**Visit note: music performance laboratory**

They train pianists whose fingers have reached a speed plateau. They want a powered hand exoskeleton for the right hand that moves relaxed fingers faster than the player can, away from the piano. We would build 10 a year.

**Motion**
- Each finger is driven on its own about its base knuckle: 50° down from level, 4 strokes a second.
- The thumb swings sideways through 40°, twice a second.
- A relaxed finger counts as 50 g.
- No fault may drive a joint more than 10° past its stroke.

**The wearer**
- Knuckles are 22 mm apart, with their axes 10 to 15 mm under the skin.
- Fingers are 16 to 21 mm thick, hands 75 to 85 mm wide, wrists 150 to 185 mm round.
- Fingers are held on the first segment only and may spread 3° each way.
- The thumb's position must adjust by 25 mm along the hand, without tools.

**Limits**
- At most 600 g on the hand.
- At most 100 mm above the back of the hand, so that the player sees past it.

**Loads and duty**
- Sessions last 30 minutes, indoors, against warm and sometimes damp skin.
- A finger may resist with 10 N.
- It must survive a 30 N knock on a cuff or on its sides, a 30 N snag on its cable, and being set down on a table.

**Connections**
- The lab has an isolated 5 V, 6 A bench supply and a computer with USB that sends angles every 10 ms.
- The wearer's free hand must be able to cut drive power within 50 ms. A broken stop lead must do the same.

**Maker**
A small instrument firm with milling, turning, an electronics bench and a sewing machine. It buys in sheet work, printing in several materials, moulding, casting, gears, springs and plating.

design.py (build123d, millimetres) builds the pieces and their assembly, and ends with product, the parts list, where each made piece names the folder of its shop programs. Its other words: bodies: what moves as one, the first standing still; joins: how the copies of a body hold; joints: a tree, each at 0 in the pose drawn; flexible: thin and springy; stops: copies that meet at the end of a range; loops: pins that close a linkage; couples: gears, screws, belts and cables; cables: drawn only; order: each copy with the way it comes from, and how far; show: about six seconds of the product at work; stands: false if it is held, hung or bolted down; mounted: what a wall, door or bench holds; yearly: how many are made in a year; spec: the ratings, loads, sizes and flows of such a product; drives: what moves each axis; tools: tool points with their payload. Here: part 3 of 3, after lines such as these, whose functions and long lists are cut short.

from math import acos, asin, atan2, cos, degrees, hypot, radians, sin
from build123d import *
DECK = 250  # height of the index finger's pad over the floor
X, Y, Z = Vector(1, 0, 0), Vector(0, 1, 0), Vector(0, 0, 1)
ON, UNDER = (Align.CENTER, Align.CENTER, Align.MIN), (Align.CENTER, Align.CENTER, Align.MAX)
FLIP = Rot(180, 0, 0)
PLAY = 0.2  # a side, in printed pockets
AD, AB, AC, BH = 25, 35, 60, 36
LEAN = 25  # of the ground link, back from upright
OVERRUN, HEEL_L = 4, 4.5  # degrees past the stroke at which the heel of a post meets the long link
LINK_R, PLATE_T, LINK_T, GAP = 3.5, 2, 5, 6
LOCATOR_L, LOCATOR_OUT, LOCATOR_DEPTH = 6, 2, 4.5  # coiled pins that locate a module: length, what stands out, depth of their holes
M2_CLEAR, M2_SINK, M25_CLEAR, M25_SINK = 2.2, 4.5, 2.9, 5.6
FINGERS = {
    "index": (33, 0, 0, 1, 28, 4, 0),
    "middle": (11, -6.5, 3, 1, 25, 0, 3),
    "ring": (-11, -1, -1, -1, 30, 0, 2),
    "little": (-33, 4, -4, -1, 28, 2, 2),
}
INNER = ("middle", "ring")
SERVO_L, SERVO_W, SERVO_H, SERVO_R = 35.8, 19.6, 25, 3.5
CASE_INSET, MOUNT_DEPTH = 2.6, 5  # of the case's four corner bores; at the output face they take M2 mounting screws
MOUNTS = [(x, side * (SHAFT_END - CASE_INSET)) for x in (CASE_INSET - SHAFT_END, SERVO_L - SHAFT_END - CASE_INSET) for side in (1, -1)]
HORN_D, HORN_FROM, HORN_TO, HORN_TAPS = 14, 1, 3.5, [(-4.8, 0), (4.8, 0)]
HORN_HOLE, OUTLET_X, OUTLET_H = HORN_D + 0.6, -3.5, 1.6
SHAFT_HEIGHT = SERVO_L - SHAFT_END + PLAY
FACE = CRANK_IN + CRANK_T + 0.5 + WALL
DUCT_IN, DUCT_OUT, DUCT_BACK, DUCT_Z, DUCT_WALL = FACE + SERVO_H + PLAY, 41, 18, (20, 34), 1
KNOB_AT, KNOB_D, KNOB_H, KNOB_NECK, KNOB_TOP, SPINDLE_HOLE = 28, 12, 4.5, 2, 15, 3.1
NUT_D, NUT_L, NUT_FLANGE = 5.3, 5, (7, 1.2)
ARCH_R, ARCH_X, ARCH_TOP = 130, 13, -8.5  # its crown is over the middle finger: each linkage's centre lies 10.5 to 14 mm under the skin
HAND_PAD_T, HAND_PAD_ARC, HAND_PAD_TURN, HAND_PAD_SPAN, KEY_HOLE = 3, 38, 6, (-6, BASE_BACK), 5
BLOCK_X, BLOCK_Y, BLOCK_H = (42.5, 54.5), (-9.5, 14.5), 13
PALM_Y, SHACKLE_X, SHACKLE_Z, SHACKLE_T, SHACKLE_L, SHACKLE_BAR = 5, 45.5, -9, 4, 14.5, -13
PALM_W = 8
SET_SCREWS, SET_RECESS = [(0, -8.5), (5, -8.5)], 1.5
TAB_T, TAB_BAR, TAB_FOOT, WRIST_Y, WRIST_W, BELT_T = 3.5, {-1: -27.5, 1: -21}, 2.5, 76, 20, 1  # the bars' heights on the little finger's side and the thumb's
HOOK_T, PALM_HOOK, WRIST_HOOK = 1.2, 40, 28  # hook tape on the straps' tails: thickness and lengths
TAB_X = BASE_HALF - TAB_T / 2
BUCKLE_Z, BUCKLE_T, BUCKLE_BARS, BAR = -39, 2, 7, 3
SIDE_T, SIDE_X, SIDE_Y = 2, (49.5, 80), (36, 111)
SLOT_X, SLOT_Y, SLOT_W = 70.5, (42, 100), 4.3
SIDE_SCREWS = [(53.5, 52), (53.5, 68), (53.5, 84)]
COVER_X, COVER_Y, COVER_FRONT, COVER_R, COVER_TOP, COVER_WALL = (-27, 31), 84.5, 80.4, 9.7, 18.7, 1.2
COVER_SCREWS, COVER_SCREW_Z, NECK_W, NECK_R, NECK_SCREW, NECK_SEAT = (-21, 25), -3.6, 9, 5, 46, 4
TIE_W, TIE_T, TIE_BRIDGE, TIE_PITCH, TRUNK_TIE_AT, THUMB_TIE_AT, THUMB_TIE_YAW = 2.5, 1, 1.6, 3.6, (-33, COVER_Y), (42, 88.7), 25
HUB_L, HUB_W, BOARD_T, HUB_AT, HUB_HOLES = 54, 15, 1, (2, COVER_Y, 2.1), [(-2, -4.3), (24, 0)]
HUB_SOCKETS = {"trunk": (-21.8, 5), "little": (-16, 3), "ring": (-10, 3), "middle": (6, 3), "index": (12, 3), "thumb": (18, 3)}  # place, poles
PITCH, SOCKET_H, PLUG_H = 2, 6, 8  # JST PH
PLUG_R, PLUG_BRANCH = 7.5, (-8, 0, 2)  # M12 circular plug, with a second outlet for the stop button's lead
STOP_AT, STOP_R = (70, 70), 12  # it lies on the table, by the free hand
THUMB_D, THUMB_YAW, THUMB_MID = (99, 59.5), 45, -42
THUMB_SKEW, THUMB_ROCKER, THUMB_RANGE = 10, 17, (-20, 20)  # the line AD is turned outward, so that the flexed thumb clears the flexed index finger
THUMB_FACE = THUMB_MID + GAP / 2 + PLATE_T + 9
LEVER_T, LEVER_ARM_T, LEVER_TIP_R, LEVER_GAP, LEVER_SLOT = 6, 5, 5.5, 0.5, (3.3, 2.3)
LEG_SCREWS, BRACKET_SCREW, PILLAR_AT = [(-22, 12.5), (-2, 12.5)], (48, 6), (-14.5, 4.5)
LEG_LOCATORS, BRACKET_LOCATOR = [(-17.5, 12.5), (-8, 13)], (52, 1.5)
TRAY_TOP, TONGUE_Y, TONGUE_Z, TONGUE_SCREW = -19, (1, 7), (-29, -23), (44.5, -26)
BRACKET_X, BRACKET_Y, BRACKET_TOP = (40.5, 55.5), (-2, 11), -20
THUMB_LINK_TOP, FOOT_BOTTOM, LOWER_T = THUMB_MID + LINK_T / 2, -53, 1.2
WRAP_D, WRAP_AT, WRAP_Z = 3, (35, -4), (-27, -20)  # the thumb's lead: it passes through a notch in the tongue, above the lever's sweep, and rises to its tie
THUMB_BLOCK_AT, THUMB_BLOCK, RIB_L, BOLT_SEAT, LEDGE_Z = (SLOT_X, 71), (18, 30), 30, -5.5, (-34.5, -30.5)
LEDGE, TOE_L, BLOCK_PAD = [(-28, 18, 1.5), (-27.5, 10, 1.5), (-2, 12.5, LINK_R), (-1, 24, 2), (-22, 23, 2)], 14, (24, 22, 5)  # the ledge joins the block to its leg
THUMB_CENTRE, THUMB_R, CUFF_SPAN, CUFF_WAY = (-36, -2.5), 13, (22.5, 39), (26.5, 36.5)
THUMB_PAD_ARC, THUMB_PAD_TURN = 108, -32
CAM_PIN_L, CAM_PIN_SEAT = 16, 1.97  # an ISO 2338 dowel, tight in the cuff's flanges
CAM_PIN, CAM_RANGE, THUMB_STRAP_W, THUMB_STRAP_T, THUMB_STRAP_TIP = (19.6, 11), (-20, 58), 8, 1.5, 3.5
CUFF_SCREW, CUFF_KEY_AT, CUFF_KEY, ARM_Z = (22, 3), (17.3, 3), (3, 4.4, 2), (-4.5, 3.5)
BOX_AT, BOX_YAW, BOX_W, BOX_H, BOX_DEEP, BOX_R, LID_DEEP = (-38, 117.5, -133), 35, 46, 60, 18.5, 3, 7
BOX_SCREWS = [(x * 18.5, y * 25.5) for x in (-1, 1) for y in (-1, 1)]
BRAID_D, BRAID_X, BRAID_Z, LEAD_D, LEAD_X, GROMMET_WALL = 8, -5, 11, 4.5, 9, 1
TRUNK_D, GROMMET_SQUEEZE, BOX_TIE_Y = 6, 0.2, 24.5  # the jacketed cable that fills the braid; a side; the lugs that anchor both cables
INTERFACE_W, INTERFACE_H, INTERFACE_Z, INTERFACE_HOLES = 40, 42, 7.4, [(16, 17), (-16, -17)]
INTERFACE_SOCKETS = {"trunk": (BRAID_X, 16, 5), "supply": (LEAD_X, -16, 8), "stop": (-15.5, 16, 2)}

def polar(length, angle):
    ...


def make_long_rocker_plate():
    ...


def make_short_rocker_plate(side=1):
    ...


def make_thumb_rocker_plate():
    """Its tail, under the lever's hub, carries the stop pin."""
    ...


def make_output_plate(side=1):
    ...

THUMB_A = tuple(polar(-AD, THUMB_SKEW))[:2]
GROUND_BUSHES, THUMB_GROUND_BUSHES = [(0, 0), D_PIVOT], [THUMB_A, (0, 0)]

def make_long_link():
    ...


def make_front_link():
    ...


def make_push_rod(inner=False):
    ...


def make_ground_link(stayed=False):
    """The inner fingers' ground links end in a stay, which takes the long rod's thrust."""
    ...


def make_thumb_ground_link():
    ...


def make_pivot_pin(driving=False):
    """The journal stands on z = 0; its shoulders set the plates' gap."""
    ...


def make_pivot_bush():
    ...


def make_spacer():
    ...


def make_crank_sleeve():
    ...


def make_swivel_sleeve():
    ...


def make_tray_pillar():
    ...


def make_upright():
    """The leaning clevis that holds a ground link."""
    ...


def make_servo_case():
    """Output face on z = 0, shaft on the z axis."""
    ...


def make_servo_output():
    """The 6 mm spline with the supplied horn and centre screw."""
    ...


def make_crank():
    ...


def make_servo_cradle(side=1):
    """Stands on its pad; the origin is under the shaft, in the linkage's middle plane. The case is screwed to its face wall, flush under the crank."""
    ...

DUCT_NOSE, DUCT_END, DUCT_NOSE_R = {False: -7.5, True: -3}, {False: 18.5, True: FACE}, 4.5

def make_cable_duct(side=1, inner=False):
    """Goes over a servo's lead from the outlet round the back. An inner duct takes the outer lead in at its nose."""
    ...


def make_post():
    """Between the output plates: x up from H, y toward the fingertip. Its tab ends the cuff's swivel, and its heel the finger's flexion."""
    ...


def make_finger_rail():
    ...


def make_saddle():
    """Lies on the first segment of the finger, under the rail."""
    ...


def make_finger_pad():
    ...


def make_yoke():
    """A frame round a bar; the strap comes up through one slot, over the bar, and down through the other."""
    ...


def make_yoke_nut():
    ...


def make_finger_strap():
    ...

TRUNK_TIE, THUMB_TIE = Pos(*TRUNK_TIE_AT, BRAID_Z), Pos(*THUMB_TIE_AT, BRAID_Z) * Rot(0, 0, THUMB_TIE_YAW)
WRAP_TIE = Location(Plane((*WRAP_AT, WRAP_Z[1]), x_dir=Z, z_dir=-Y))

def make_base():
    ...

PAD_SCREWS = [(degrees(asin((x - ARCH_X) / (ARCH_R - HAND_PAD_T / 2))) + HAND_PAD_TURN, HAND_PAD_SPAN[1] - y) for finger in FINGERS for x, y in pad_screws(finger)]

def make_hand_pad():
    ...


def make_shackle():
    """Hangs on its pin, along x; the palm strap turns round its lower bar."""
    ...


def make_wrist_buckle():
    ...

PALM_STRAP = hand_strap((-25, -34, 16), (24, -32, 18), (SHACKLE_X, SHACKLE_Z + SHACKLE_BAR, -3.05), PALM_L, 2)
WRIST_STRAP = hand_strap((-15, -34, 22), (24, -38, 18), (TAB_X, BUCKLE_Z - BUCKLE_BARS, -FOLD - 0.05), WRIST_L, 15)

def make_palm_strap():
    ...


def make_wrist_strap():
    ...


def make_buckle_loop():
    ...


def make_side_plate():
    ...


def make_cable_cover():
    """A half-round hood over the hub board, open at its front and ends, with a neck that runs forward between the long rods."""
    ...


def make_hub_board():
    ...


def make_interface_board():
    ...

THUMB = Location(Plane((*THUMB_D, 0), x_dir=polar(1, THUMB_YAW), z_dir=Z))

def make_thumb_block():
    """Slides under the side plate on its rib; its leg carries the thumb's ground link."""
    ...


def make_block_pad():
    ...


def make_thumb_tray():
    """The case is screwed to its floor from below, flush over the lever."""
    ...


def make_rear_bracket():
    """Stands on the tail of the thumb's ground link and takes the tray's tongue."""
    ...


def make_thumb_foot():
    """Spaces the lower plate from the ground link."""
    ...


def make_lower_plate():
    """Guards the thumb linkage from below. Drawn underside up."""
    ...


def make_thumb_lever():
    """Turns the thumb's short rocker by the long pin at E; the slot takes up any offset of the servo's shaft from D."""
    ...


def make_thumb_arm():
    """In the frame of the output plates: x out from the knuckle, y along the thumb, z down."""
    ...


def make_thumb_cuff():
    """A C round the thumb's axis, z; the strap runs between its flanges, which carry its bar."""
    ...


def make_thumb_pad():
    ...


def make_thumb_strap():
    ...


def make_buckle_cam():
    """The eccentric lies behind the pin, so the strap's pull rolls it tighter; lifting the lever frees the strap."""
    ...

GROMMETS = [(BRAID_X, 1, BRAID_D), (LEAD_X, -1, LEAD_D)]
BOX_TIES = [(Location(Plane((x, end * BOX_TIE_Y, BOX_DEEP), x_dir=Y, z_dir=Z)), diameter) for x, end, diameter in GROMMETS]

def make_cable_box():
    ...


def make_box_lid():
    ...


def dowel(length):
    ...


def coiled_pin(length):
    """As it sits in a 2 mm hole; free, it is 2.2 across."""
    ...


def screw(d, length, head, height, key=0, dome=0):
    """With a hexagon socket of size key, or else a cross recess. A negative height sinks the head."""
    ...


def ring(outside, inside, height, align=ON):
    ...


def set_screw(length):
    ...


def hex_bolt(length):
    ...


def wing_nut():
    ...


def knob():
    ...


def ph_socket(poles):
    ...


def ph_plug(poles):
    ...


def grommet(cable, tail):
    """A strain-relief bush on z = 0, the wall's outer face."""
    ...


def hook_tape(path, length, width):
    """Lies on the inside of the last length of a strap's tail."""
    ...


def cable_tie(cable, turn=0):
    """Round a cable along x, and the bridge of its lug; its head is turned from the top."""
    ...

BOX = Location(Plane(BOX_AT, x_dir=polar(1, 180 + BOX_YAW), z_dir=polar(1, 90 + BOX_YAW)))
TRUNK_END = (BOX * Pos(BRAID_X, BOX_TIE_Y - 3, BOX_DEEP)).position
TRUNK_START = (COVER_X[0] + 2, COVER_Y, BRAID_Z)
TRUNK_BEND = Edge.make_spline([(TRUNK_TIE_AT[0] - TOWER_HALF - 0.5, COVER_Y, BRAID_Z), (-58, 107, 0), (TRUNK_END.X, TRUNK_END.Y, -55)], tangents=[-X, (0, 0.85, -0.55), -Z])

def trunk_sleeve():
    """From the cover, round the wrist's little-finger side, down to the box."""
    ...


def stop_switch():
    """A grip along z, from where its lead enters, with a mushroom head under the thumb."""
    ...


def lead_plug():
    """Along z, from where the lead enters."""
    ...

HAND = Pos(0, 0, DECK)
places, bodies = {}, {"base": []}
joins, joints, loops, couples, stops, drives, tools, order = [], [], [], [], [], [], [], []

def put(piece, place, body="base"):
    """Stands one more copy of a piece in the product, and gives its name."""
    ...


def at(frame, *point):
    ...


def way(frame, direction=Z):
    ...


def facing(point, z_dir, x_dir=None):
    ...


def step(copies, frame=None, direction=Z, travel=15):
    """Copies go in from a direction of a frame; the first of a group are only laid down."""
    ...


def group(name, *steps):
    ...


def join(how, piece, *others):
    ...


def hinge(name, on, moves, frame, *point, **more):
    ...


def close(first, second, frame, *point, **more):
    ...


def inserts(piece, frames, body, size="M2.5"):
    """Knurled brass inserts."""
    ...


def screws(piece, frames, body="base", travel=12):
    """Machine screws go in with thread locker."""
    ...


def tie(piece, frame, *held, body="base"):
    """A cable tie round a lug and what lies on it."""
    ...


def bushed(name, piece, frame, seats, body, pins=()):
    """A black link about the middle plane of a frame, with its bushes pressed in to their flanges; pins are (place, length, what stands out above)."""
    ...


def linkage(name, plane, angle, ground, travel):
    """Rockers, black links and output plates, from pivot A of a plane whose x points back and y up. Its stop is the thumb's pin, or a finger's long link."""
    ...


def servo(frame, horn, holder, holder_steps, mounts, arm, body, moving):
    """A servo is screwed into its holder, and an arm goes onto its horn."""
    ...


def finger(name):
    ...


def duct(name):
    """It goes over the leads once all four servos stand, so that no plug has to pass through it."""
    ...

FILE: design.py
def thumb():
    """The same linkage lying flat; the servo stands over D and turns the short rocker directly."""
    frame, slide, hand = HAND * THUMB, "thumb mount", "thumb output"
    plane = frame * facing((*THUMB_A, THUMB_MID), -Z, polar(1, 90 - LEAN + THUMB_SKEW))
    short, output, dowels, stack, stop_pin = linkage("thumb", plane, THUMB_ROCKER, slide, THUMB_RANGE)
    ground, ground_group = bushed("thumb ground link", "Thumb ground link", frame * Pos(0, 0, THUMB_MID), THUMB_GROUND_BUSHES, slide,
                                  [*((p, 10, LINK_T / 2) for p in LEG_LOCATORS), (BRACKET_LOCATOR, LOCATOR_L, LOCATOR_OUT)])
    stops.extend({"joint": "thumb", "at": end, "between": [stop_pin, ground]} for end in (THUMB_RANGE[0] - OVERRUN, THUMB_RANGE[1] + OVERRUN))

    arm = put("Thumb arm", output, hand)
    join("press", arm, *dowels)
    axis = output * facing((THUMB_CENTRE[0], 0, -THUMB_CENTRE[1]), Y, X)
    cuff, pad = put("Thumb cuff", axis, hand), put("Thumb pad", axis * Pos(0, 0, CUFF_SPAN[0] + 0.5) * Rot(0, 0, THUMB_PAD_TURN), hand)
    web = put("Thumb strap", axis * Pos(0, 0, (sum(CUFF_WAY) - THUMB_STRAP_W) / 2), hand)
    cam_pin, cam = put("Dowel 2x16", axis * Pos(*CAM_PIN, (sum(CUFF_SPAN) - CAM_PIN_L) / 2), hand), put("Buckle cam", axis * Pos(*CAM_PIN, CUFF_WAY[0] + PLAY), "thumb cam")
    join("glue", cuff, pad)
    join("sew", cuff, web)  # to itself, round the bar
    join("press", cuff, cam_pin)
    hinge("thumb buckle", hand, "thumb cam", axis, *CAM_PIN, sum(CUFF_WAY) / 2, range=list(CAM_RANGE), holds_by=[cam, web])
    stops.extend({"joint": "thumb buckle", "at": end, "between": [cam, web]} for end in CAM_RANGE)
    tools.append({"on": cuff, "at": at(axis, 0, 0, sum(CUFF_WAY) / 2), "payload_kg": 0.06})
    held = group("thumb cuff", step(arm), step(cuff, axis), *screws("Tapping screw", [axis * Pos(*CUFF_SCREW, CUFF_SPAN[0] + 2)], hand, 20),
                 step(pad, axis, polar(1, 270 + THUMB_PAD_TURN), 6), step(cam, axis, X), step(cam_pin, axis, travel=18), {"put": [web], "in_place": "threaded"})
    linked = stack(ground_group, held)

    tray, bracket = put("Thumb tray", frame, slide), put("Rear bracket", frame, slide)
    moving, underside = "thumb lever", -GAP / 2 - PLATE_T - LEVER_GAP
    lever = put("Thumb lever", short * Pos(0, 0, underside) * FLIP, moving)
    hinge("thumb servo", slide, moving, short, 0, 0, THUMB_MID - THUMB_FACE)
    close(moving, "thumb short rocker", short, AB, 0, underside - LEVER_ARM_T / 3, type="slot", along=way(short, X))
    pillar = put("Tray pillar", frame * Pos(*PILLAR_AT, THUMB_LINK_TOP), slide)
    join("glue", tray, pillar)
    case, horn, steps = servo(frame * Pos(0, 0, THUMB_FACE) * FLIP, short * Pos(0, 0, THUMB_MID - THUMB_FACE), tray, [step(pillar, HAND, -Z)], MOUNTS, lever, slide, moving)
    drives.append({"joint": "thumb", "by": [case, horn], "rated": 0.13, "peak": 0.43, "speed": 370})  # direct: a sine of 40 degrees at 2 Hz, once in two beats of the fingers, asks 251 deg/s
    rear = group("thumb bracket", step(bracket), *inserts(bracket, [frame * Pos(*BRACKET_SCREW, THUMB_LINK_TOP) * FLIP], slide))
    unit = group("thumb drive", *steps, step(rear, frame, X), *screws("Tapping screw", [frame * facing((TONGUE_SCREW[0], BRACKET_Y[1] - 2, TONGUE_SCREW[1]), Y)], slide))

    seat = HAND * Pos(*THUMB_BLOCK_AT)
    block, bolt = put("Thumb block", HAND, slide), put("Clamp bolt", seat * Pos(0, 0, BOLT_SEAT) * Rot(180, 0, 30), slide)
    cushion = put("Block pad", seat * facing((-THUMB_BLOCK[0] / 2, 0, LEDGE_Z[1] + BLOCK_PAD[1] / 2), -X, Y), slide)
    join("glue", block, cushion, bolt)
    hanger = group("thumb block", step(block), *inserts(block, [frame * Pos(*p, THUMB_LINK_TOP) * FLIP for p in LEG_SCREWS], slide), step(bolt, HAND, -Z, 40), step(cushion, HAND, -X))
    module = group("thumb module", step(linked), step(hanger, HAND, travel=20), step(unit, HAND, travel=45),
                   *screws("Screw M2x25", [frame * Pos(*PILLAR_AT, TRAY_TOP)], slide, 28), step(put("Thumb foot", frame * Pos(0, 0, FOOT_BOTTOM), slide), HAND, -Z),
                   step(put("Lower plate", frame * Pos(0, 0, FOOT_BOTTOM) * FLIP, slide), HAND, -Z),
                   *screws("Screw M2.5x20 button", [frame * Pos(*p, FOOT_BOTTOM - LOWER_T) * FLIP for p in (*LEG_SCREWS, BRACKET_SCREW)], slide, 22))
    washer, nut = put("Washer M4", seat, slide), put("Wing nut", seat * Pos(0, 0, 0.8) * Rot(0, 0, 30), "wing nut")
    travel = [SLOT_Y[0] + RIB_L / 2 - THUMB_BLOCK_AT[1], SLOT_Y[1] - RIB_L / 2 - THUMB_BLOCK_AT[1]]
    joints.append({"name": "thumb slide", "type": "slide", "on": "base", "moves": slide, "at": at(seat, 0, 0, -SIDE_T / 2), "axis": list(Y), "range": travel, "after": {"wing nut": 180}, "holds_by": [nut, side_plate]})
    joints.append({"name": "wing nut", "type": "screw", "on": slide, "moves": "wing nut", "at": at(seat, 0, 0, 3), "axis": list(Z), "pitch": 0.7, "range": [0, 3000], "comes_out": True})
    stops.extend({"joint": "thumb slide", "at": end, "between": [block, side_plate]} for end in travel)
    order.extend([step(module, HAND, -Z, 25), step(washer, HAND), step(nut, HAND), tie("Cable tie 3", frame * WRAP_TIE, tray, body=slide)])
    return frame


def plugged(board_copy, frames, body):
    """Keyed sockets on a board, each with the plug of its lead."""
    sockets = [put(f"Socket {poles}", frame, body) for frame, poles in frames]
    plugs = [put(f"Plug {poles}", frame, body) for frame, poles in frames]
    join("solder", board_copy, *sockets)
    for pair in zip(sockets, plugs):
        join("press", *pair)  # a plug holds by its friction catch, and pulls out by hand
    return step(sockets, frames[0][0]), step(plugs, frames[0][0], travel=10)


base = put("Base", HAND)
side_plate = put("Side plate", HAND * Pos(0, 0, -SIDE_T))
order.extend([step(base), *inserts(base, [HAND * Pos(*p, -SIDE_T) for p in SIDE_SCREWS], "base"), step(side_plate, HAND), *screws("Screw M2.5x6 sunk", [HAND * Pos(*p) for p in SIDE_SCREWS])])

hub = HAND * Pos(HUB_AT)
hub_board = put("Hub board", hub)
hub_sockets, hub_plugs = plugged(hub_board, [(hub * Pos(x, 0, BOARD_T) * Rot(0, 0, 90), poles) for x, poles in HUB_SOCKETS.values()], "base")
order.extend([step(group("hub", step(hub_board), hub_sockets), HAND), *screws("Tapping screw", [hub * Pos(*p, BOARD_T) for p in HUB_HOLES])])

stands = {name: finger(name) for name in ("middle", "ring", "index", "little")}
for name in ("index", "little", *INNER):
    duct(name)

shackle = put("Shackle", HAND * facing((SHACKLE_X - SHACKLE_T / 2, PALM_Y, SHACKLE_Z), X, Y))
shackle_pin = put("Coiled pin 2x24", HAND * facing((SHACKLE_X, BLOCK_Y[0], SHACKLE_Z), Y))
join("press", base, shackle_pin)
order.extend([*inserts(base, [HAND * facing((BLOCK_X[1] - SET_RECESS, y, z), X) for y, z in SET_SCREWS], "base"),
              step(shackle, HAND, -Z), step(shackle_pin, HAND, -Y, 25), *screws("Set screw", [HAND * facing((SHACKLE_X + SHACKLE_T / 2 + 5, y, z), X) for y, z in SET_SCREWS])])
thumb_frame = thumb()


def across(y, width):
    """The frame of a strap or pad that runs round the hand."""
    return HAND * facing((0, y + width / 2, 0), -Y, X)


hand_pad = put("Hand pad", across(HAND_PAD_SPAN[1], 0) * Pos(ARCH_X, ARCH_TOP - ARCH_R) * Rot(0, 0, HAND_PAD_TURN))
palm_strap, wrist_strap, buckle_loop = put("Palm strap", across(PALM_Y, PALM_W)), put("Wrist strap", across(WRIST_Y, WRIST_W)), put("Buckle loop", across(WRIST_Y, WRIST_W))
buckle = put("Wrist buckle", HAND * facing((TAB_X - BUCKLE_T / 2, WRIST_Y, BUCKLE_Z), X, Y))
join("glue", base, hand_pad)
join("sew", base, palm_strap, wrist_strap, buckle_loop)  # each is sewn to itself round its bar
order.extend([step(hand_pad, HAND, -Z, 30), step(buckle, HAND, -Z), *({"put": [web], "in_place": "threaded"} for web in (buckle_loop, wrist_strap, palm_strap))])
for piece, web, frame in (("Palm hook tape", palm_strap, across(PALM_Y, PALM_W)), ("Wrist hook tape", wrist_strap, across(WRIST_Y, WRIST_W))):
    tape = put(piece, frame)
    join("sew", web, tape)
    order.append(step(tape, HAND, Y, 30))

box = HAND * BOX
interface = box * Pos(0, 0, INTERFACE_Z)
box_copy, interface_board = put("Cable box", box), put("Interface board", interface)
box_sockets, box_plugs = plugged(interface_board, [(interface * Pos(x, y, BOARD_T), poles) for x, y, poles in INTERFACE_SOCKETS.values()], "base")
lid = put("Box lid", box * Pos(0, 0, BOX_DEEP + LID_DEEP) * Rot(0, 180, 0))
grommets = [put(piece, box * facing((x, end * BOX_H / 2, BOX_DEEP), Y * end)) for piece, (x, end, _) in zip(("Braid grommet", "Lead grommet"), GROMMETS)]
trunk = put("Trunk sleeve", HAND)

# Each cable takes its bush before its plugs are crimped on; it is laid into the open box, tied to its lug and plugged in.
interface_group = group("interface", step(interface_board), box_sockets)
harness = group("trunk", step(trunk), step(grommets[0], HAND, -Z))
box_group = group("cable box", step(box_copy), step(interface_group, box, travel=20), *screws("Tapping screw", [interface * Pos(*p, BOARD_T) for p in INTERFACE_HOLES], travel=20),
                  step(harness, box), step(grommets[1], box), tie("Cable tie 8", box * BOX_TIES[0][0], box_copy, trunk), tie("Cable tie 4.5", box * BOX_TIES[1][0], box_copy),
                  box_plugs, step(lid, box), *screws("Tapping screw", [box * Pos(*p, BOX_DEEP + 2) for p in BOX_SCREWS]))
order.extend([step(box_group, HAND, travel=40), hub_plugs, *(tie("Cable tie 8", HAND * TRUNK_TIE * Pos(end * TIE_PITCH / 2, 0) * Rot(0, 0, 90 + 90 * end), base, trunk) for end in (-1, 1)),
              *(tie("Cable tie 8", HAND * THUMB_TIE * Rot(0, 0, turn) * Pos(TIE_PITCH / 2, 0), base) for turn in (0, 180)),
              step(put("Cable cover", HAND), HAND, travel=60), *screws("Tapping screw", [HAND * facing((x, COVER_Y + COVER_R, COVER_SCREW_Z), Y) for x in COVER_SCREWS]),
              *screws("Tapping screw", [HAND * Pos(0, NECK_SCREW, NECK_SEAT + 2)], travel=20)])
floor, stop = box * facing((LEAD_X, PLUG_R - DECK - BOX_AT[2], BOX_DEEP - 25), -Z, X), facing((*STOP_AT, STOP_R), X)
order.extend([step(put("Lead plug", floor), HAND), step(put("Stop button", stop), HAND)])

if __name__ == "__main__":
    def copies(piece, shape):
        return [place * shape for place in places[piece]]

    assembly = Compound(children=[
        *copies("Base", make_base()),  # Base
        *copies("Hand pad", make_hand_pad()),  # Hand pad
        *copies("Side plate", make_side_plate()),  # Side plate
        *copies("Cable cover", make_cable_cover()),  # Cable cover

        *copies("Hub board", make_hub_board()),  # Hub board
        *copies("Shackle", make_shackle()),  # Shackle
        *copies("Palm strap", make_palm_strap()),  # Palm strap
        *copies("Wrist strap", make_wrist_strap()),  # Wrist strap
        *copies("Buckle loop", make_buckle_loop()),  # Buckle loop
        *copies("Wrist buckle", make_wrist_buckle()),  # Wrist buckle
        *copies("Upright", make_upright()),  # Upright
        *copies("Ground link", make_ground_link()),  # Ground link
        *copies("Stayed ground link", make_ground_link(stayed=True)),  # Stayed ground link
        *copies("Long rocker plate", make_long_rocker_plate()),  # Long rocker plate
        *copies("Short rocker plate right", make_short_rocker_plate()),  # Short rocker plate right
        *copies("Short rocker plate left", make_short_rocker_plate(-1)),  # Short rocker plate left
        *copies("Output plate right", make_output_plate()),  # Output plate right
        *copies("Output plate left", make_output_plate(-1)),  # Output plate left
        *copies("Long link", make_long_link()),  # Long link
        *copies("Front link", make_front_link()),  # Front link
        *copies("Short push rod", make_push_rod()),  # Short push rod
        *copies("Long push rod", make_push_rod(inner=True)),  # Long push rod
        *copies("Pivot bush", make_pivot_bush()),  # Pivot bush
        *copies("Pivot pin", make_pivot_pin()),  # Pivot pin
        *copies("Driving pin", make_pivot_pin(driving=True)),  # Driving pin
        *copies("Spacer", make_spacer()),  # Spacer
        *copies("Crank", make_crank()),  # Crank
        *copies("Crank sleeve", make_crank_sleeve()),  # Crank sleeve
        *copies("Servo cradle right", make_servo_cradle()),  # Servo cradle right
        *copies("Servo cradle left", make_servo_cradle(-1)),  # Servo cradle left
        *copies("Outer duct right", make_cable_duct()),  # Outer duct right
        *copies("Outer duct left", make_cable_duct(-1)),  # Outer duct left
        *copies("Inner duct right", make_cable_duct(inner=True)),  # Inner duct right
        *copies("Inner duct left", make_cable_duct(-1, inner=True)),  # Inner duct left
        *copies("Post", make_post()),  # Post
        *copies("Finger rail", make_finger_rail()),  # Finger rail
        *copies("Swivel sleeve", make_swivel_sleeve()),  # Swivel sleeve
        *copies("Saddle", make_saddle()),  # Saddle
        *copies("Finger pad", make_finger_pad()),  # Finger pad
        *copies("Yoke", make_yoke()),  # Yoke
        *copies("Yoke nut", make_yoke_nut()),  # Yoke nut
        *copies("Finger strap", make_finger_strap()),  # Finger strap
        *copies("Thumb block", make_thumb_block()),  # Thumb block
        *copies("Block pad", make_block_pad()),  # Block pad
        *copies("Thumb ground link", make_thumb_ground_link()),  # Thumb ground link
        *copies("Thumb rocker plate", make_thumb_rocker_plate()),  # Thumb rocker plate
        *copies("Thumb tray", make_thumb_tray()),  # Thumb tray
        *copies("Tray pillar", make_tray_pillar()),  # Tray pillar
        *copies("Rear bracket", make_rear_bracket()),  # Rear bracket
        *copies("Thumb foot", make_thumb_foot()),  # Thumb foot
        *copies("Lower plate", make_lower_plate()),  # Lower plate
        *copies("Thumb lever", make_thumb_lever()),  # Thumb lever
        *copies("Thumb arm", make_thumb_arm()),  # Thumb arm
        *copies("Thumb cuff", make_thumb_cuff()),  # Thumb cuff
        *copies("Thumb pad", make_thumb_pad()),  # Thumb pad
        *copies("Thumb strap", make_thumb_strap()),  # Thumb strap
        *copies("Buckle cam", make_buckle_cam()),  # Buckle cam
        *copies("Cable box", make_cable_box()),  # Cable box
        *copies("Box lid", make_box_lid()),  # Box lid
        *copies("Interface board", make_interface_board()),  # Interface board
        *copies("Servo case", make_servo_case()),  # Servo case
        *copies("Servo output", make_servo_output()),  # Servo output
        *copies("Dowel 2x10", dowel(10)),  # Dowel 2x10
        *copies("Dowel 2x16", dowel(CAM_PIN_L)),  # Dowel 2x16
        *copies("Coiled pin 2x6", coiled_pin(LOCATOR_L)),  # Coiled pin 2x6
        *copies("Coiled pin 2x10", coiled_pin(10)),  # Coiled pin 2x10
        *copies("Coiled pin 2x14", coiled_pin(14)),  # Coiled pin 2x14
        *copies("Coiled pin 2x24", coiled_pin(24)),  # Coiled pin 2x24
        *copies("Screw M2x4 sunk", screw(2, 4, M2_SINK, -1.25, key=1.3)),  # Screw M2x4 sunk
        *copies("Screw M2x6 sunk", screw(2, 6, M2_SINK, -1.25, key=1.3)),  # Screw M2x6 sunk
        *copies("Screw M2.5x6 sunk", screw(2.5, 6, M25_SINK, -1.55, key=1.5)),  # Screw M2.5x6 sunk
        *copies("Screw M2.5x20 button", screw(2.5, 20, 4.7, 1.4, key=1.5, dome=0.9)),  # Screw M2.5x20 button
        *copies("Screw M2x25", screw(2, 25, 3.8, 2, key=1.5)),  # Screw M2x25
        *copies("Screw M2x8 pan", screw(2, 8, 4, 1.6, dome=0.7)),  # Screw M2x8 pan
        *copies("Screw M2.5x6 button", screw(2.5, 6, 4.7, 1.4, key=1.5, dome=0.9)),  # Screw M2.5x6 button
        *copies("Spindle", screw(3, 25, 5.7, 1.65, key=2, dome=1.1)),  # Spindle
        *copies("Tapping screw", screw(2.2, 6.5, 4.2, 1.8, dome=0.7)),  # Tapping screw
        *copies("Set screw", set_screw(5)),  # Set screw
        *copies("Insert M2", ring(3, 2, 3, UNDER)),  # Insert M2
        *copies("Insert M2.5", ring(3.5, 2.5, 4, UNDER)),  # Insert M2.5
        *copies("Thrust washer", ring(9, 4.3, 0.8)),  # Thrust washer
        *copies("Washer M4", ring(9, 4.3, 0.8)),  # Washer M4
        *copies("Clamp bolt", hex_bolt(12)),  # Clamp bolt
        *copies("Wing nut", wing_nut()),  # Wing nut
        *copies("Knob", knob()),  # Knob
        *copies("Socket 2", ph_socket(2)),  # Socket 2
        *copies("Socket 3", ph_socket(3)),  # Socket 3
        *copies("Socket 5", ph_socket(5)),  # Socket 5
        *copies("Socket 8", ph_socket(8)),  # Socket 8
        *copies("Plug 2", ph_plug(2)),  # Plug 2
        *copies("Plug 3", ph_plug(3)),  # Plug 3
        *copies("Plug 5", ph_plug(5)),  # Plug 5
        *copies("Plug 8", ph_plug(8)),  # Plug 8
        *copies("Braid grommet", grommet(BRAID_D, 4)),  # Braid grommet
        *copies("Lead grommet", grommet(LEAD_D, 9)),  # Lead grommet
        *copies("Cable tie 3", cable_tie(WRAP_D)),  # Cable tie 3
        *copies("Cable tie 4.5", cable_tie(LEAD_D, 90)),  # Cable tie 4.5
        *copies("Cable tie 8", cable_tie(BRAID_D, 90)),  # Cable tie 8
        *copies("Palm hook tape", hook_tape(PALM_STRAP, PALM_HOOK, PALM_W)),  # Palm hook tape
        *copies("Wrist hook tape", hook_tape(WRIST_STRAP, WRIST_HOOK, WRIST_W)),  # Wrist hook tape
        *copies("Trunk sleeve", trunk_sleeve()),  # Trunk sleeve
        *copies("Stop button", stop_switch()),  # Stop button
        *copies("Lead plug", lead_plug()),  # Lead plug
    ])


def made(material, finish, *names):
    return {name: {"folder": name.lower().replace(" ", "_"), "material": material, "finish": finish} for name in names}


def tapped(d, pitch, holes, top, bottom):
    return [{"male": False, "d": d, "pitch": pitch, "from": [x, y, top], "to": [x, y, bottom]} for x, y in holes]


def cable(d, finish, *points):
    """Points are (body, frame, place, direction)."""
    return {"d": d, "finish": finish, "through": [[body, at(frame, *place), way(frame, Vector(direction).normalized())] for body, frame, place, direction in points]}


def cores(d, colours, *points):
    """Wires side by side. Points are (body, frame, place, direction, step from one wire to the next)."""
    middle = (len(colours) - 1) / 2
    return [cable(d, colour, *[(body, frame, Vector(place) + apart * (k - middle), direction) for body, frame, place, direction, apart in points]) for k, colour in enumerate(colours)]


def hub_plug(name, direction):
    return "base", hub, (HUB_SOCKETS[name][0], 0, BOARD_T + PLUG_H), direction, Y * PITCH


def under_hood(name):
    """Down in front of the cover, and under its edge to a socket."""
    x = HUB_AT[0] + HUB_SOCKETS[name][0]
    return ("base", HAND, (x, COVER_FRONT - 4.5, 19), -Z, Y * CORE), ("base", HAND, (x, COVER_FRONT, 14.4), Y, Z * CORE), hub_plug(name, -Z)


def in_sleeve(count=8):
    """Along the trunk's bend."""
    return [("base", HAND, TRUNK_BEND @ (k / count), TRUNK_BEND % (k / count)) for k in range(count + 1)]


def box_lug(x, end, direction, apart):
    """Where the cores leave a cable's jacket, just inside its lug."""
    return "base", box, (x, end * (BOX_TIE_Y - 3), BOX_DEEP), direction, X * apart


def box_plug(name, direction):
    return "base", interface, (*INTERFACE_SOCKETS[name][:2], BOARD_T + PLUG_H), direction, X * PITCH


def through_duct(name, own):
    """Round the back of a finger's servo: its own lead starts at the outlet, a neighbour's runs under it from the duct's nose."""
    side, inner = FINGERS[name][3], name in INNER
    height = OUTLET_Z + (1.5 if own else -1.6)
    start = (side * (FACE + SERVO_H + OUTLET_H / 2), 2.5, OUTLET_Z + 0.7) if own else (side * (DUCT_IN + 2.7), DUCT_NOSE[inner], height)
    return [("base", stands[name], place, direction, Z * CORE) for place, direction in (
        (start, Y), ((side * (DUCT_IN + (1.5 if own else 2.6)), 9, height), Y), ((side * (DUCT_IN - 4), 14.5, height), -X * side), ((side * (DUCT_END[inner] + 2.7), 14.3, height), -X * side))]


CORE, WIRE, THIN = 1, 1.2, 0.6
WHITE, RED, BLACK = "white plastic", "#c0281e plastic", "black plastic"
SERVO_LEAD, TRUNK, SUPPLY = (WHITE, RED, BLACK), (WHITE, BLACK, BLACK, RED, RED), (WHITE, WHITE, BLACK, BLACK, BLACK, RED, RED, RED)
OUTLET_Z, BACK = SHAFT_HEIGHT - OUTLET_X, THUMB_FACE + SERVO_H
BRAID_END, WRAP_END = ("thumb mount", HAND, (103.5, 114, -12.5), (0.1, 0, -1)), (*WRAP_AT, WRAP_Z[1] + 4)
# Supply: one rail, 5 V and 6 A, from an isolated bench supply through the lead's plug (three poles each way, with USB beside them).
#   The supply is set to 5.2 V: leads, fuse and MOSFET take 0.2 V at the 2 A of a session.
#   Interface board: fuse 4 A, clamp diode, a MOSFET that the stop button's closed contact holds on; the USB bridge, a microcontroller, drives the bus.
#   The bridge refuses angles at which the thumb and index finger may meet, and pulls the MOSFET's gate down after a stall; it cannot hold the gate up.
#   The MOSFET's gate is slowed: it charges the capacitors with 1.4 A in 5 ms, so the bridge keeps its supply, and it opens within 30 ms.
#   Trunk, a jacketed cable in the long braid: two cores of 5 V, two of ground and the bus, 4 A with all five servos stalled, to the hub board and its 1000 uF.
#   Index, middle, ring, little and thumb servo: each has its driver and potentiometer inside, and one three-core lead (0.8 A) from its hub socket, behind a fuse of 1.25 A.
#   Stop button, in the wearer's free hand: its two cores enter the plug's shell and run up the lead to the interface board.
#   Pressed, or with a core broken, it cuts the 5 V of all servos. There is no brake or fan.
cables = [
    *[core for outer, inner in (("index", "middle"), ("little", "ring")) for core in cores(CORE, SERVO_LEAD, *through_duct(outer, True), *through_duct(inner, False), *under_hood(outer))],
    *[core for inner in INNER for core in cores(CORE, SERVO_LEAD, *through_duct(inner, True), *under_hood(inner))],
    *cores(CORE, SERVO_LEAD, hub_plug("thumb", Z), ("base", HAND, (25, COVER_Y, 14.8), X, Y * CORE), ("base", HAND * THUMB_TIE, (-4, 0, 0), X, Y * CORE)),
    cable(BRAID_D, "black fabric", ("base", HAND * THUMB_TIE, (-4, 0, 0), X), ("base", HAND * THUMB_TIE, (4, 0, 0), X), ("base", HAND, (73, 107, 8), (1, 0.6, -0.08)), BRAID_END),
    cable(WRAP_D, BLACK, BRAID_END, ("thumb mount", HAND, (92, 102, -28.5), (-1, -1, 0)), ("thumb mount", HAND, (83, 93, -12.5), Z), ("thumb mount", HAND, (94, 97, -0.5), (1, 0.4, 0)),
          ("thumb mount", HAND, (105.5, 100.5, -14.5), (0.1, 0, -1)), ("thumb mount", thumb_frame, (WRAP_AT[0], TONGUE_Y[1], WRAP_Z[0]), -Y), ("thumb mount", thumb_frame, (WRAP_AT[0], TONGUE_Y[0] - 1, WRAP_Z[0]), -Y),
          ("thumb mount", thumb_frame, (*WRAP_AT, TONGUE_Z[1]), Z), ("thumb mount", thumb_frame, WRAP_END, Z)),
    *cores(WIRE, SERVO_LEAD, *[("thumb mount", thumb_frame, place, direction, Y * WIRE) for place, direction in ((WRAP_END, Z), ((23, -2, BACK + 1.4), -X), ((OUTLET_X + 2.2, 0, BACK + OUTLET_H / 2), -X))]),
    *cores(CORE, TRUNK, hub_plug("trunk", Z), ("base", HAND, TRUNK_START, -X, Y * CORE)),
    cable(TRUNK_D, "black rubber", ("base", HAND, TRUNK_START, -X), *in_sleeve(), ("base", HAND, TRUNK_END, -Z)),
    *cores(CORE, TRUNK, box_lug(BRAID_X, 1, -Y, CORE), box_plug("trunk", -Z)),
    *cores(CORE, SUPPLY, box_plug("supply", Z), box_lug(LEAD_X, -1, -Y, CORE / 2)),
    *cores(THIN, (BLACK, RED), box_plug("stop", Z), ("base", box, (0, 0, BOX_DEEP + 3), (0.6, -1, 0), X * THIN), ("base", box, (LEAD_X, -15, BOX_DEEP + 3), -Y, X * THIN), box_lug(LEAD_X, -1, -Y, THIN)),
    cable(LEAD_D, "black rubber", box_lug(LEAD_X, -1, -Y, 0)[:4], ("base", box, (LEAD_X, -BOX_H / 2 - 55, BOX_DEEP), -Y), ("base", floor, (0, 0, 0), Z)),
    cable(WRAP_D, "black rubber", ("base", floor, PLUG_BRANCH, Vector(PLUG_BRANCH) - Z * 14), ("base", Location(), (5, 135, WRAP_D), X), ("base", Location(), (30, 90, WRAP_D), -Y), ("base", stop, (0, 0, 0), Z)),
]

SERVO = "serial bus servo, metal gears, potentiometer, 4.8 to 7.4 V, 0.64 N m (Futaba RS303MR class)"
product = {
    "name": "Hand exoskeleton for finger training",
    "yearly": 10,
    "pieces": {
        **made("PA12", "white plastic", "Base", "Cable cover", "Upright", "Crank", "Servo cradle right", "Servo cradle left", "Outer duct right", "Outer duct left",
               "Inner duct right", "Inner duct left", "Saddle", "Yoke", "Thumb block", "Thumb tray", "Rear bracket", "Thumb foot",
               "Thumb lever", "Thumb arm", "Thumb cuff", "Buckle cam"),
        **made("PA12", "#80868e plastic", "Cable box", "Box lid"),
        **made("aluminium 6061-T6", "aluminium", "Side plate", "Shackle", "Long rocker plate", "Short rocker plate right", "Short rocker plate left", "Output plate right",
               "Output plate left", "Post", "Thumb rocker plate", "Lower plate", "Wrist buckle", "Crank sleeve"),
        **made("aluminium 7075-T6", "aluminium", "Finger rail", "Spacer", "Tray pillar"),  # the rail has 260 MPa beside its window under a finger's 30 N
        **made("acetal (POM)", "black plastic", "Ground link", "Stayed ground link", "Long link", "Front link", "Short push rod", "Long push rod", "Thumb ground link"),
        **made("phenolic laminate", "#4a3424 plastic", "Pivot bush"),
        **made("phosphor bronze", "bronze", "Swivel sleeve"),
        "Yoke nut": {"folder": "yoke_nut", "material": "brass C360", "finish": "brass", "threads": tapped(3, 0.5, [(0, 0)], NUT_L, -NUT_FLANGE[1])},
        **made("stainless steel 303", "stainless steel", "Pivot pin", "Driving pin"),
        **made("fabric", "black fabric", "Palm strap", "Wrist strap", "Buckle loop", "Finger strap"),
        **made("foam", "black foam", "Hand pad", "Finger pad", "Block pad", "Thumb pad"),
        **made("rubber EPDM", "black rubber", "Thumb strap"),  # sheet with a polyester ply, which takes the pull and the stitches
        **made("FR4", "green plastic", "Hub board", "Interface board"),
        "Servo case": {"bought": SERVO, "finish": "black plastic", "grams": 26, "threads": tapped(2, 0.4, MOUNTS, 0, -MOUNT_DEPTH)},
        "Servo output": {"bought": SERVO, "finish": "aluminium", "grams": 2, "threads": tapped(2, 0.4, HORN_TAPS, HORN_TO, HORN_FROM)},
        **{f"Dowel 2x{length}": {"bought": f"ISO2338 2x{length}", "finish": "stainless steel"} for length in (10, CAM_PIN_L)},
        **{f"Coiled pin 2x{length}": {"bought": f"coiled spring pin ISO 8751, 2 x {length}", "material": "stainless steel 304", "finish": "stainless steel"} for length in (LOCATOR_L, 10, 14, 24)},
        **{f"Screw {size} sunk": {"bought": f"ISO10642 {size}", "finish": "stainless steel"} for size in ("M2x4", "M2x6", "M2.5x6")},
        "Screw M2x25": {"bought": "ISO4762 M2x25", "finish": "stainless steel"},
        "Screw M2x8 pan": {"bought": "ISO7045 M2x8", "finish": "stainless steel"},
        **{f"Screw {size} button": {"bought": f"ISO7380 {size}", "finish": "stainless steel"} for size in ("M2.5x6", "M2.5x20")},
        "Spindle": {"bought": "ISO7380 M3x25", "finish": "stainless steel"},
        "Tapping screw": {"bought": "TAPPING 2.2x6.5"},
        "Set screw": {"bought": "ISO4026 M2.5x5", "finish": "blackened steel"},
        "Insert M2": {"bought": "INSERT M2x3"},
        "Insert M2.5": {"bought": "INSERT M2.5x4"},
        "Thrust washer": {"bought": "NYLON M4"},
        "Washer M4": {"bought": "ISO7089 M4", "finish": "stainless steel"},
        "Clamp bolt": {"bought": "ISO4017 M4x12", "finish": "stainless steel"},
        "Wing nut": {"bought": "DIN315 M4", "finish": "stainless steel"},
        "Knob": {"bought": "blind thumb nut M3, 12 mm", "material": "aluminium 6061-T6", "finish": "#26262a paint", "grams": 1.4, "threads": tapped(3, 0.5, [(0, 0)], -KNOB_H - KNOB_NECK, -1.3)},  # anodised black
        **{f"Socket {poles}": {"bought": f"JST PH header B{poles}B-PH-K, 2 A", "finish": "#ece6d4 plastic", "grams": 0.1 * poles} for poles in (2, 3, 5, 8)},
        **{f"Plug {poles}": {"bought": f"JST PH plug PHR-{poles}, 2 A", "finish": "white plastic", "grams": 0.06 * poles} for poles in (2, 3, 5, 8)},
        "Braid grommet": {"bought": "strain-relief bush for 8 mm cable", "material": "rubber", "finish": "black rubber", "grams": 0.5},
        "Lead grommet": {"bought": "strain-relief bush for 4.5 mm cable", "material": "rubber", "finish": "grey rubber", "grams": 0.4},
        **{f"Cable tie {d}": {"bought": "cable tie 2.5 mm, 80 N, cut off at its head", "material": "PA6", "finish": "black plastic"} for d in (WRAP_D, LEAD_D, BRAID_D)},
        **{f"{name} hook tape": {"bought": f"sew-on hook tape, polyamide, {width} mm wide, cut to {length}", "material": "fabric", "finish": "black fabric"}
           for name, length, width in (("Palm", PALM_HOOK, PALM_W), ("Wrist", WRIST_HOOK, WRIST_W))},
        "Trunk sleeve": {"bought": "braided polyester sleeve, 8 mm", "material": "fabric", "finish": "black fabric", "flexible": True, "grams": 1},
        "Stop button": {"bought": "hand-held stop switch, 24 mm mushroom head, latching, normally closed, 30 V 1 A", "finish": "#c0281e plastic", "grams": 16},
        "Lead plug": {"bought": "M12 circular cable plug for two cables, keyed, 8 poles, 2 A a pole", "finish": "black plastic", "grams": 9},
    },
    "bodies": bodies,
    "joins": joins,
    "joints": joints,
    "loops": loops,
    "couples": couples,
    "stops": stops,
    "drives": drives,
    "tools": tools,
    "cables": cables,
    "order": order,
    "show": [
        {"move": {"index": 20, "middle": -23, "ring": 18, "little": -28, "thumb": -20}, "seconds": 0.8},
        {"move": {"index": -26, "middle": 23, "ring": -28, "little": 18, "thumb": 0}, "seconds": 0.7},
        {"move": {"index": 20, "middle": -23, "ring": 18, "little": -28, "thumb": 20}, "seconds": 0.7},
        {"move": {"index": -26, "middle": 23, "ring": -28, "little": 18, "thumb": 0}, "seconds": 0.7},
        {"move": {"index": -28, "middle": -25, "ring": -30, "little": -28, "thumb": -20}, "seconds": 0.7},
        {"move": {"index": 22, "middle": 25, "ring": 20, "little": 20, "thumb": 0}, "seconds": 0.7},
        {"move": {"index": -28, "middle": -25, "ring": -30, "little": -28, "thumb": 20}, "seconds": 0.7},
        {"move": {"index": 0, "middle": 0, "ring": 0, "little": 0, "thumb": 0}, "seconds": 0.8},
    ],
    "stands": False,
    "mounted": [base],  # it is strapped to the back of the hand
    "spec": {
        "grams": 495,
        "volts": 5,
        "watts": 20,
        "loads": [{"on": tool["on"], "newtons": 10, "way": [0, 0, 1], "at": tool["at"]} for tool in tools[:4]],  # a finger that stalls its servo
    },
}
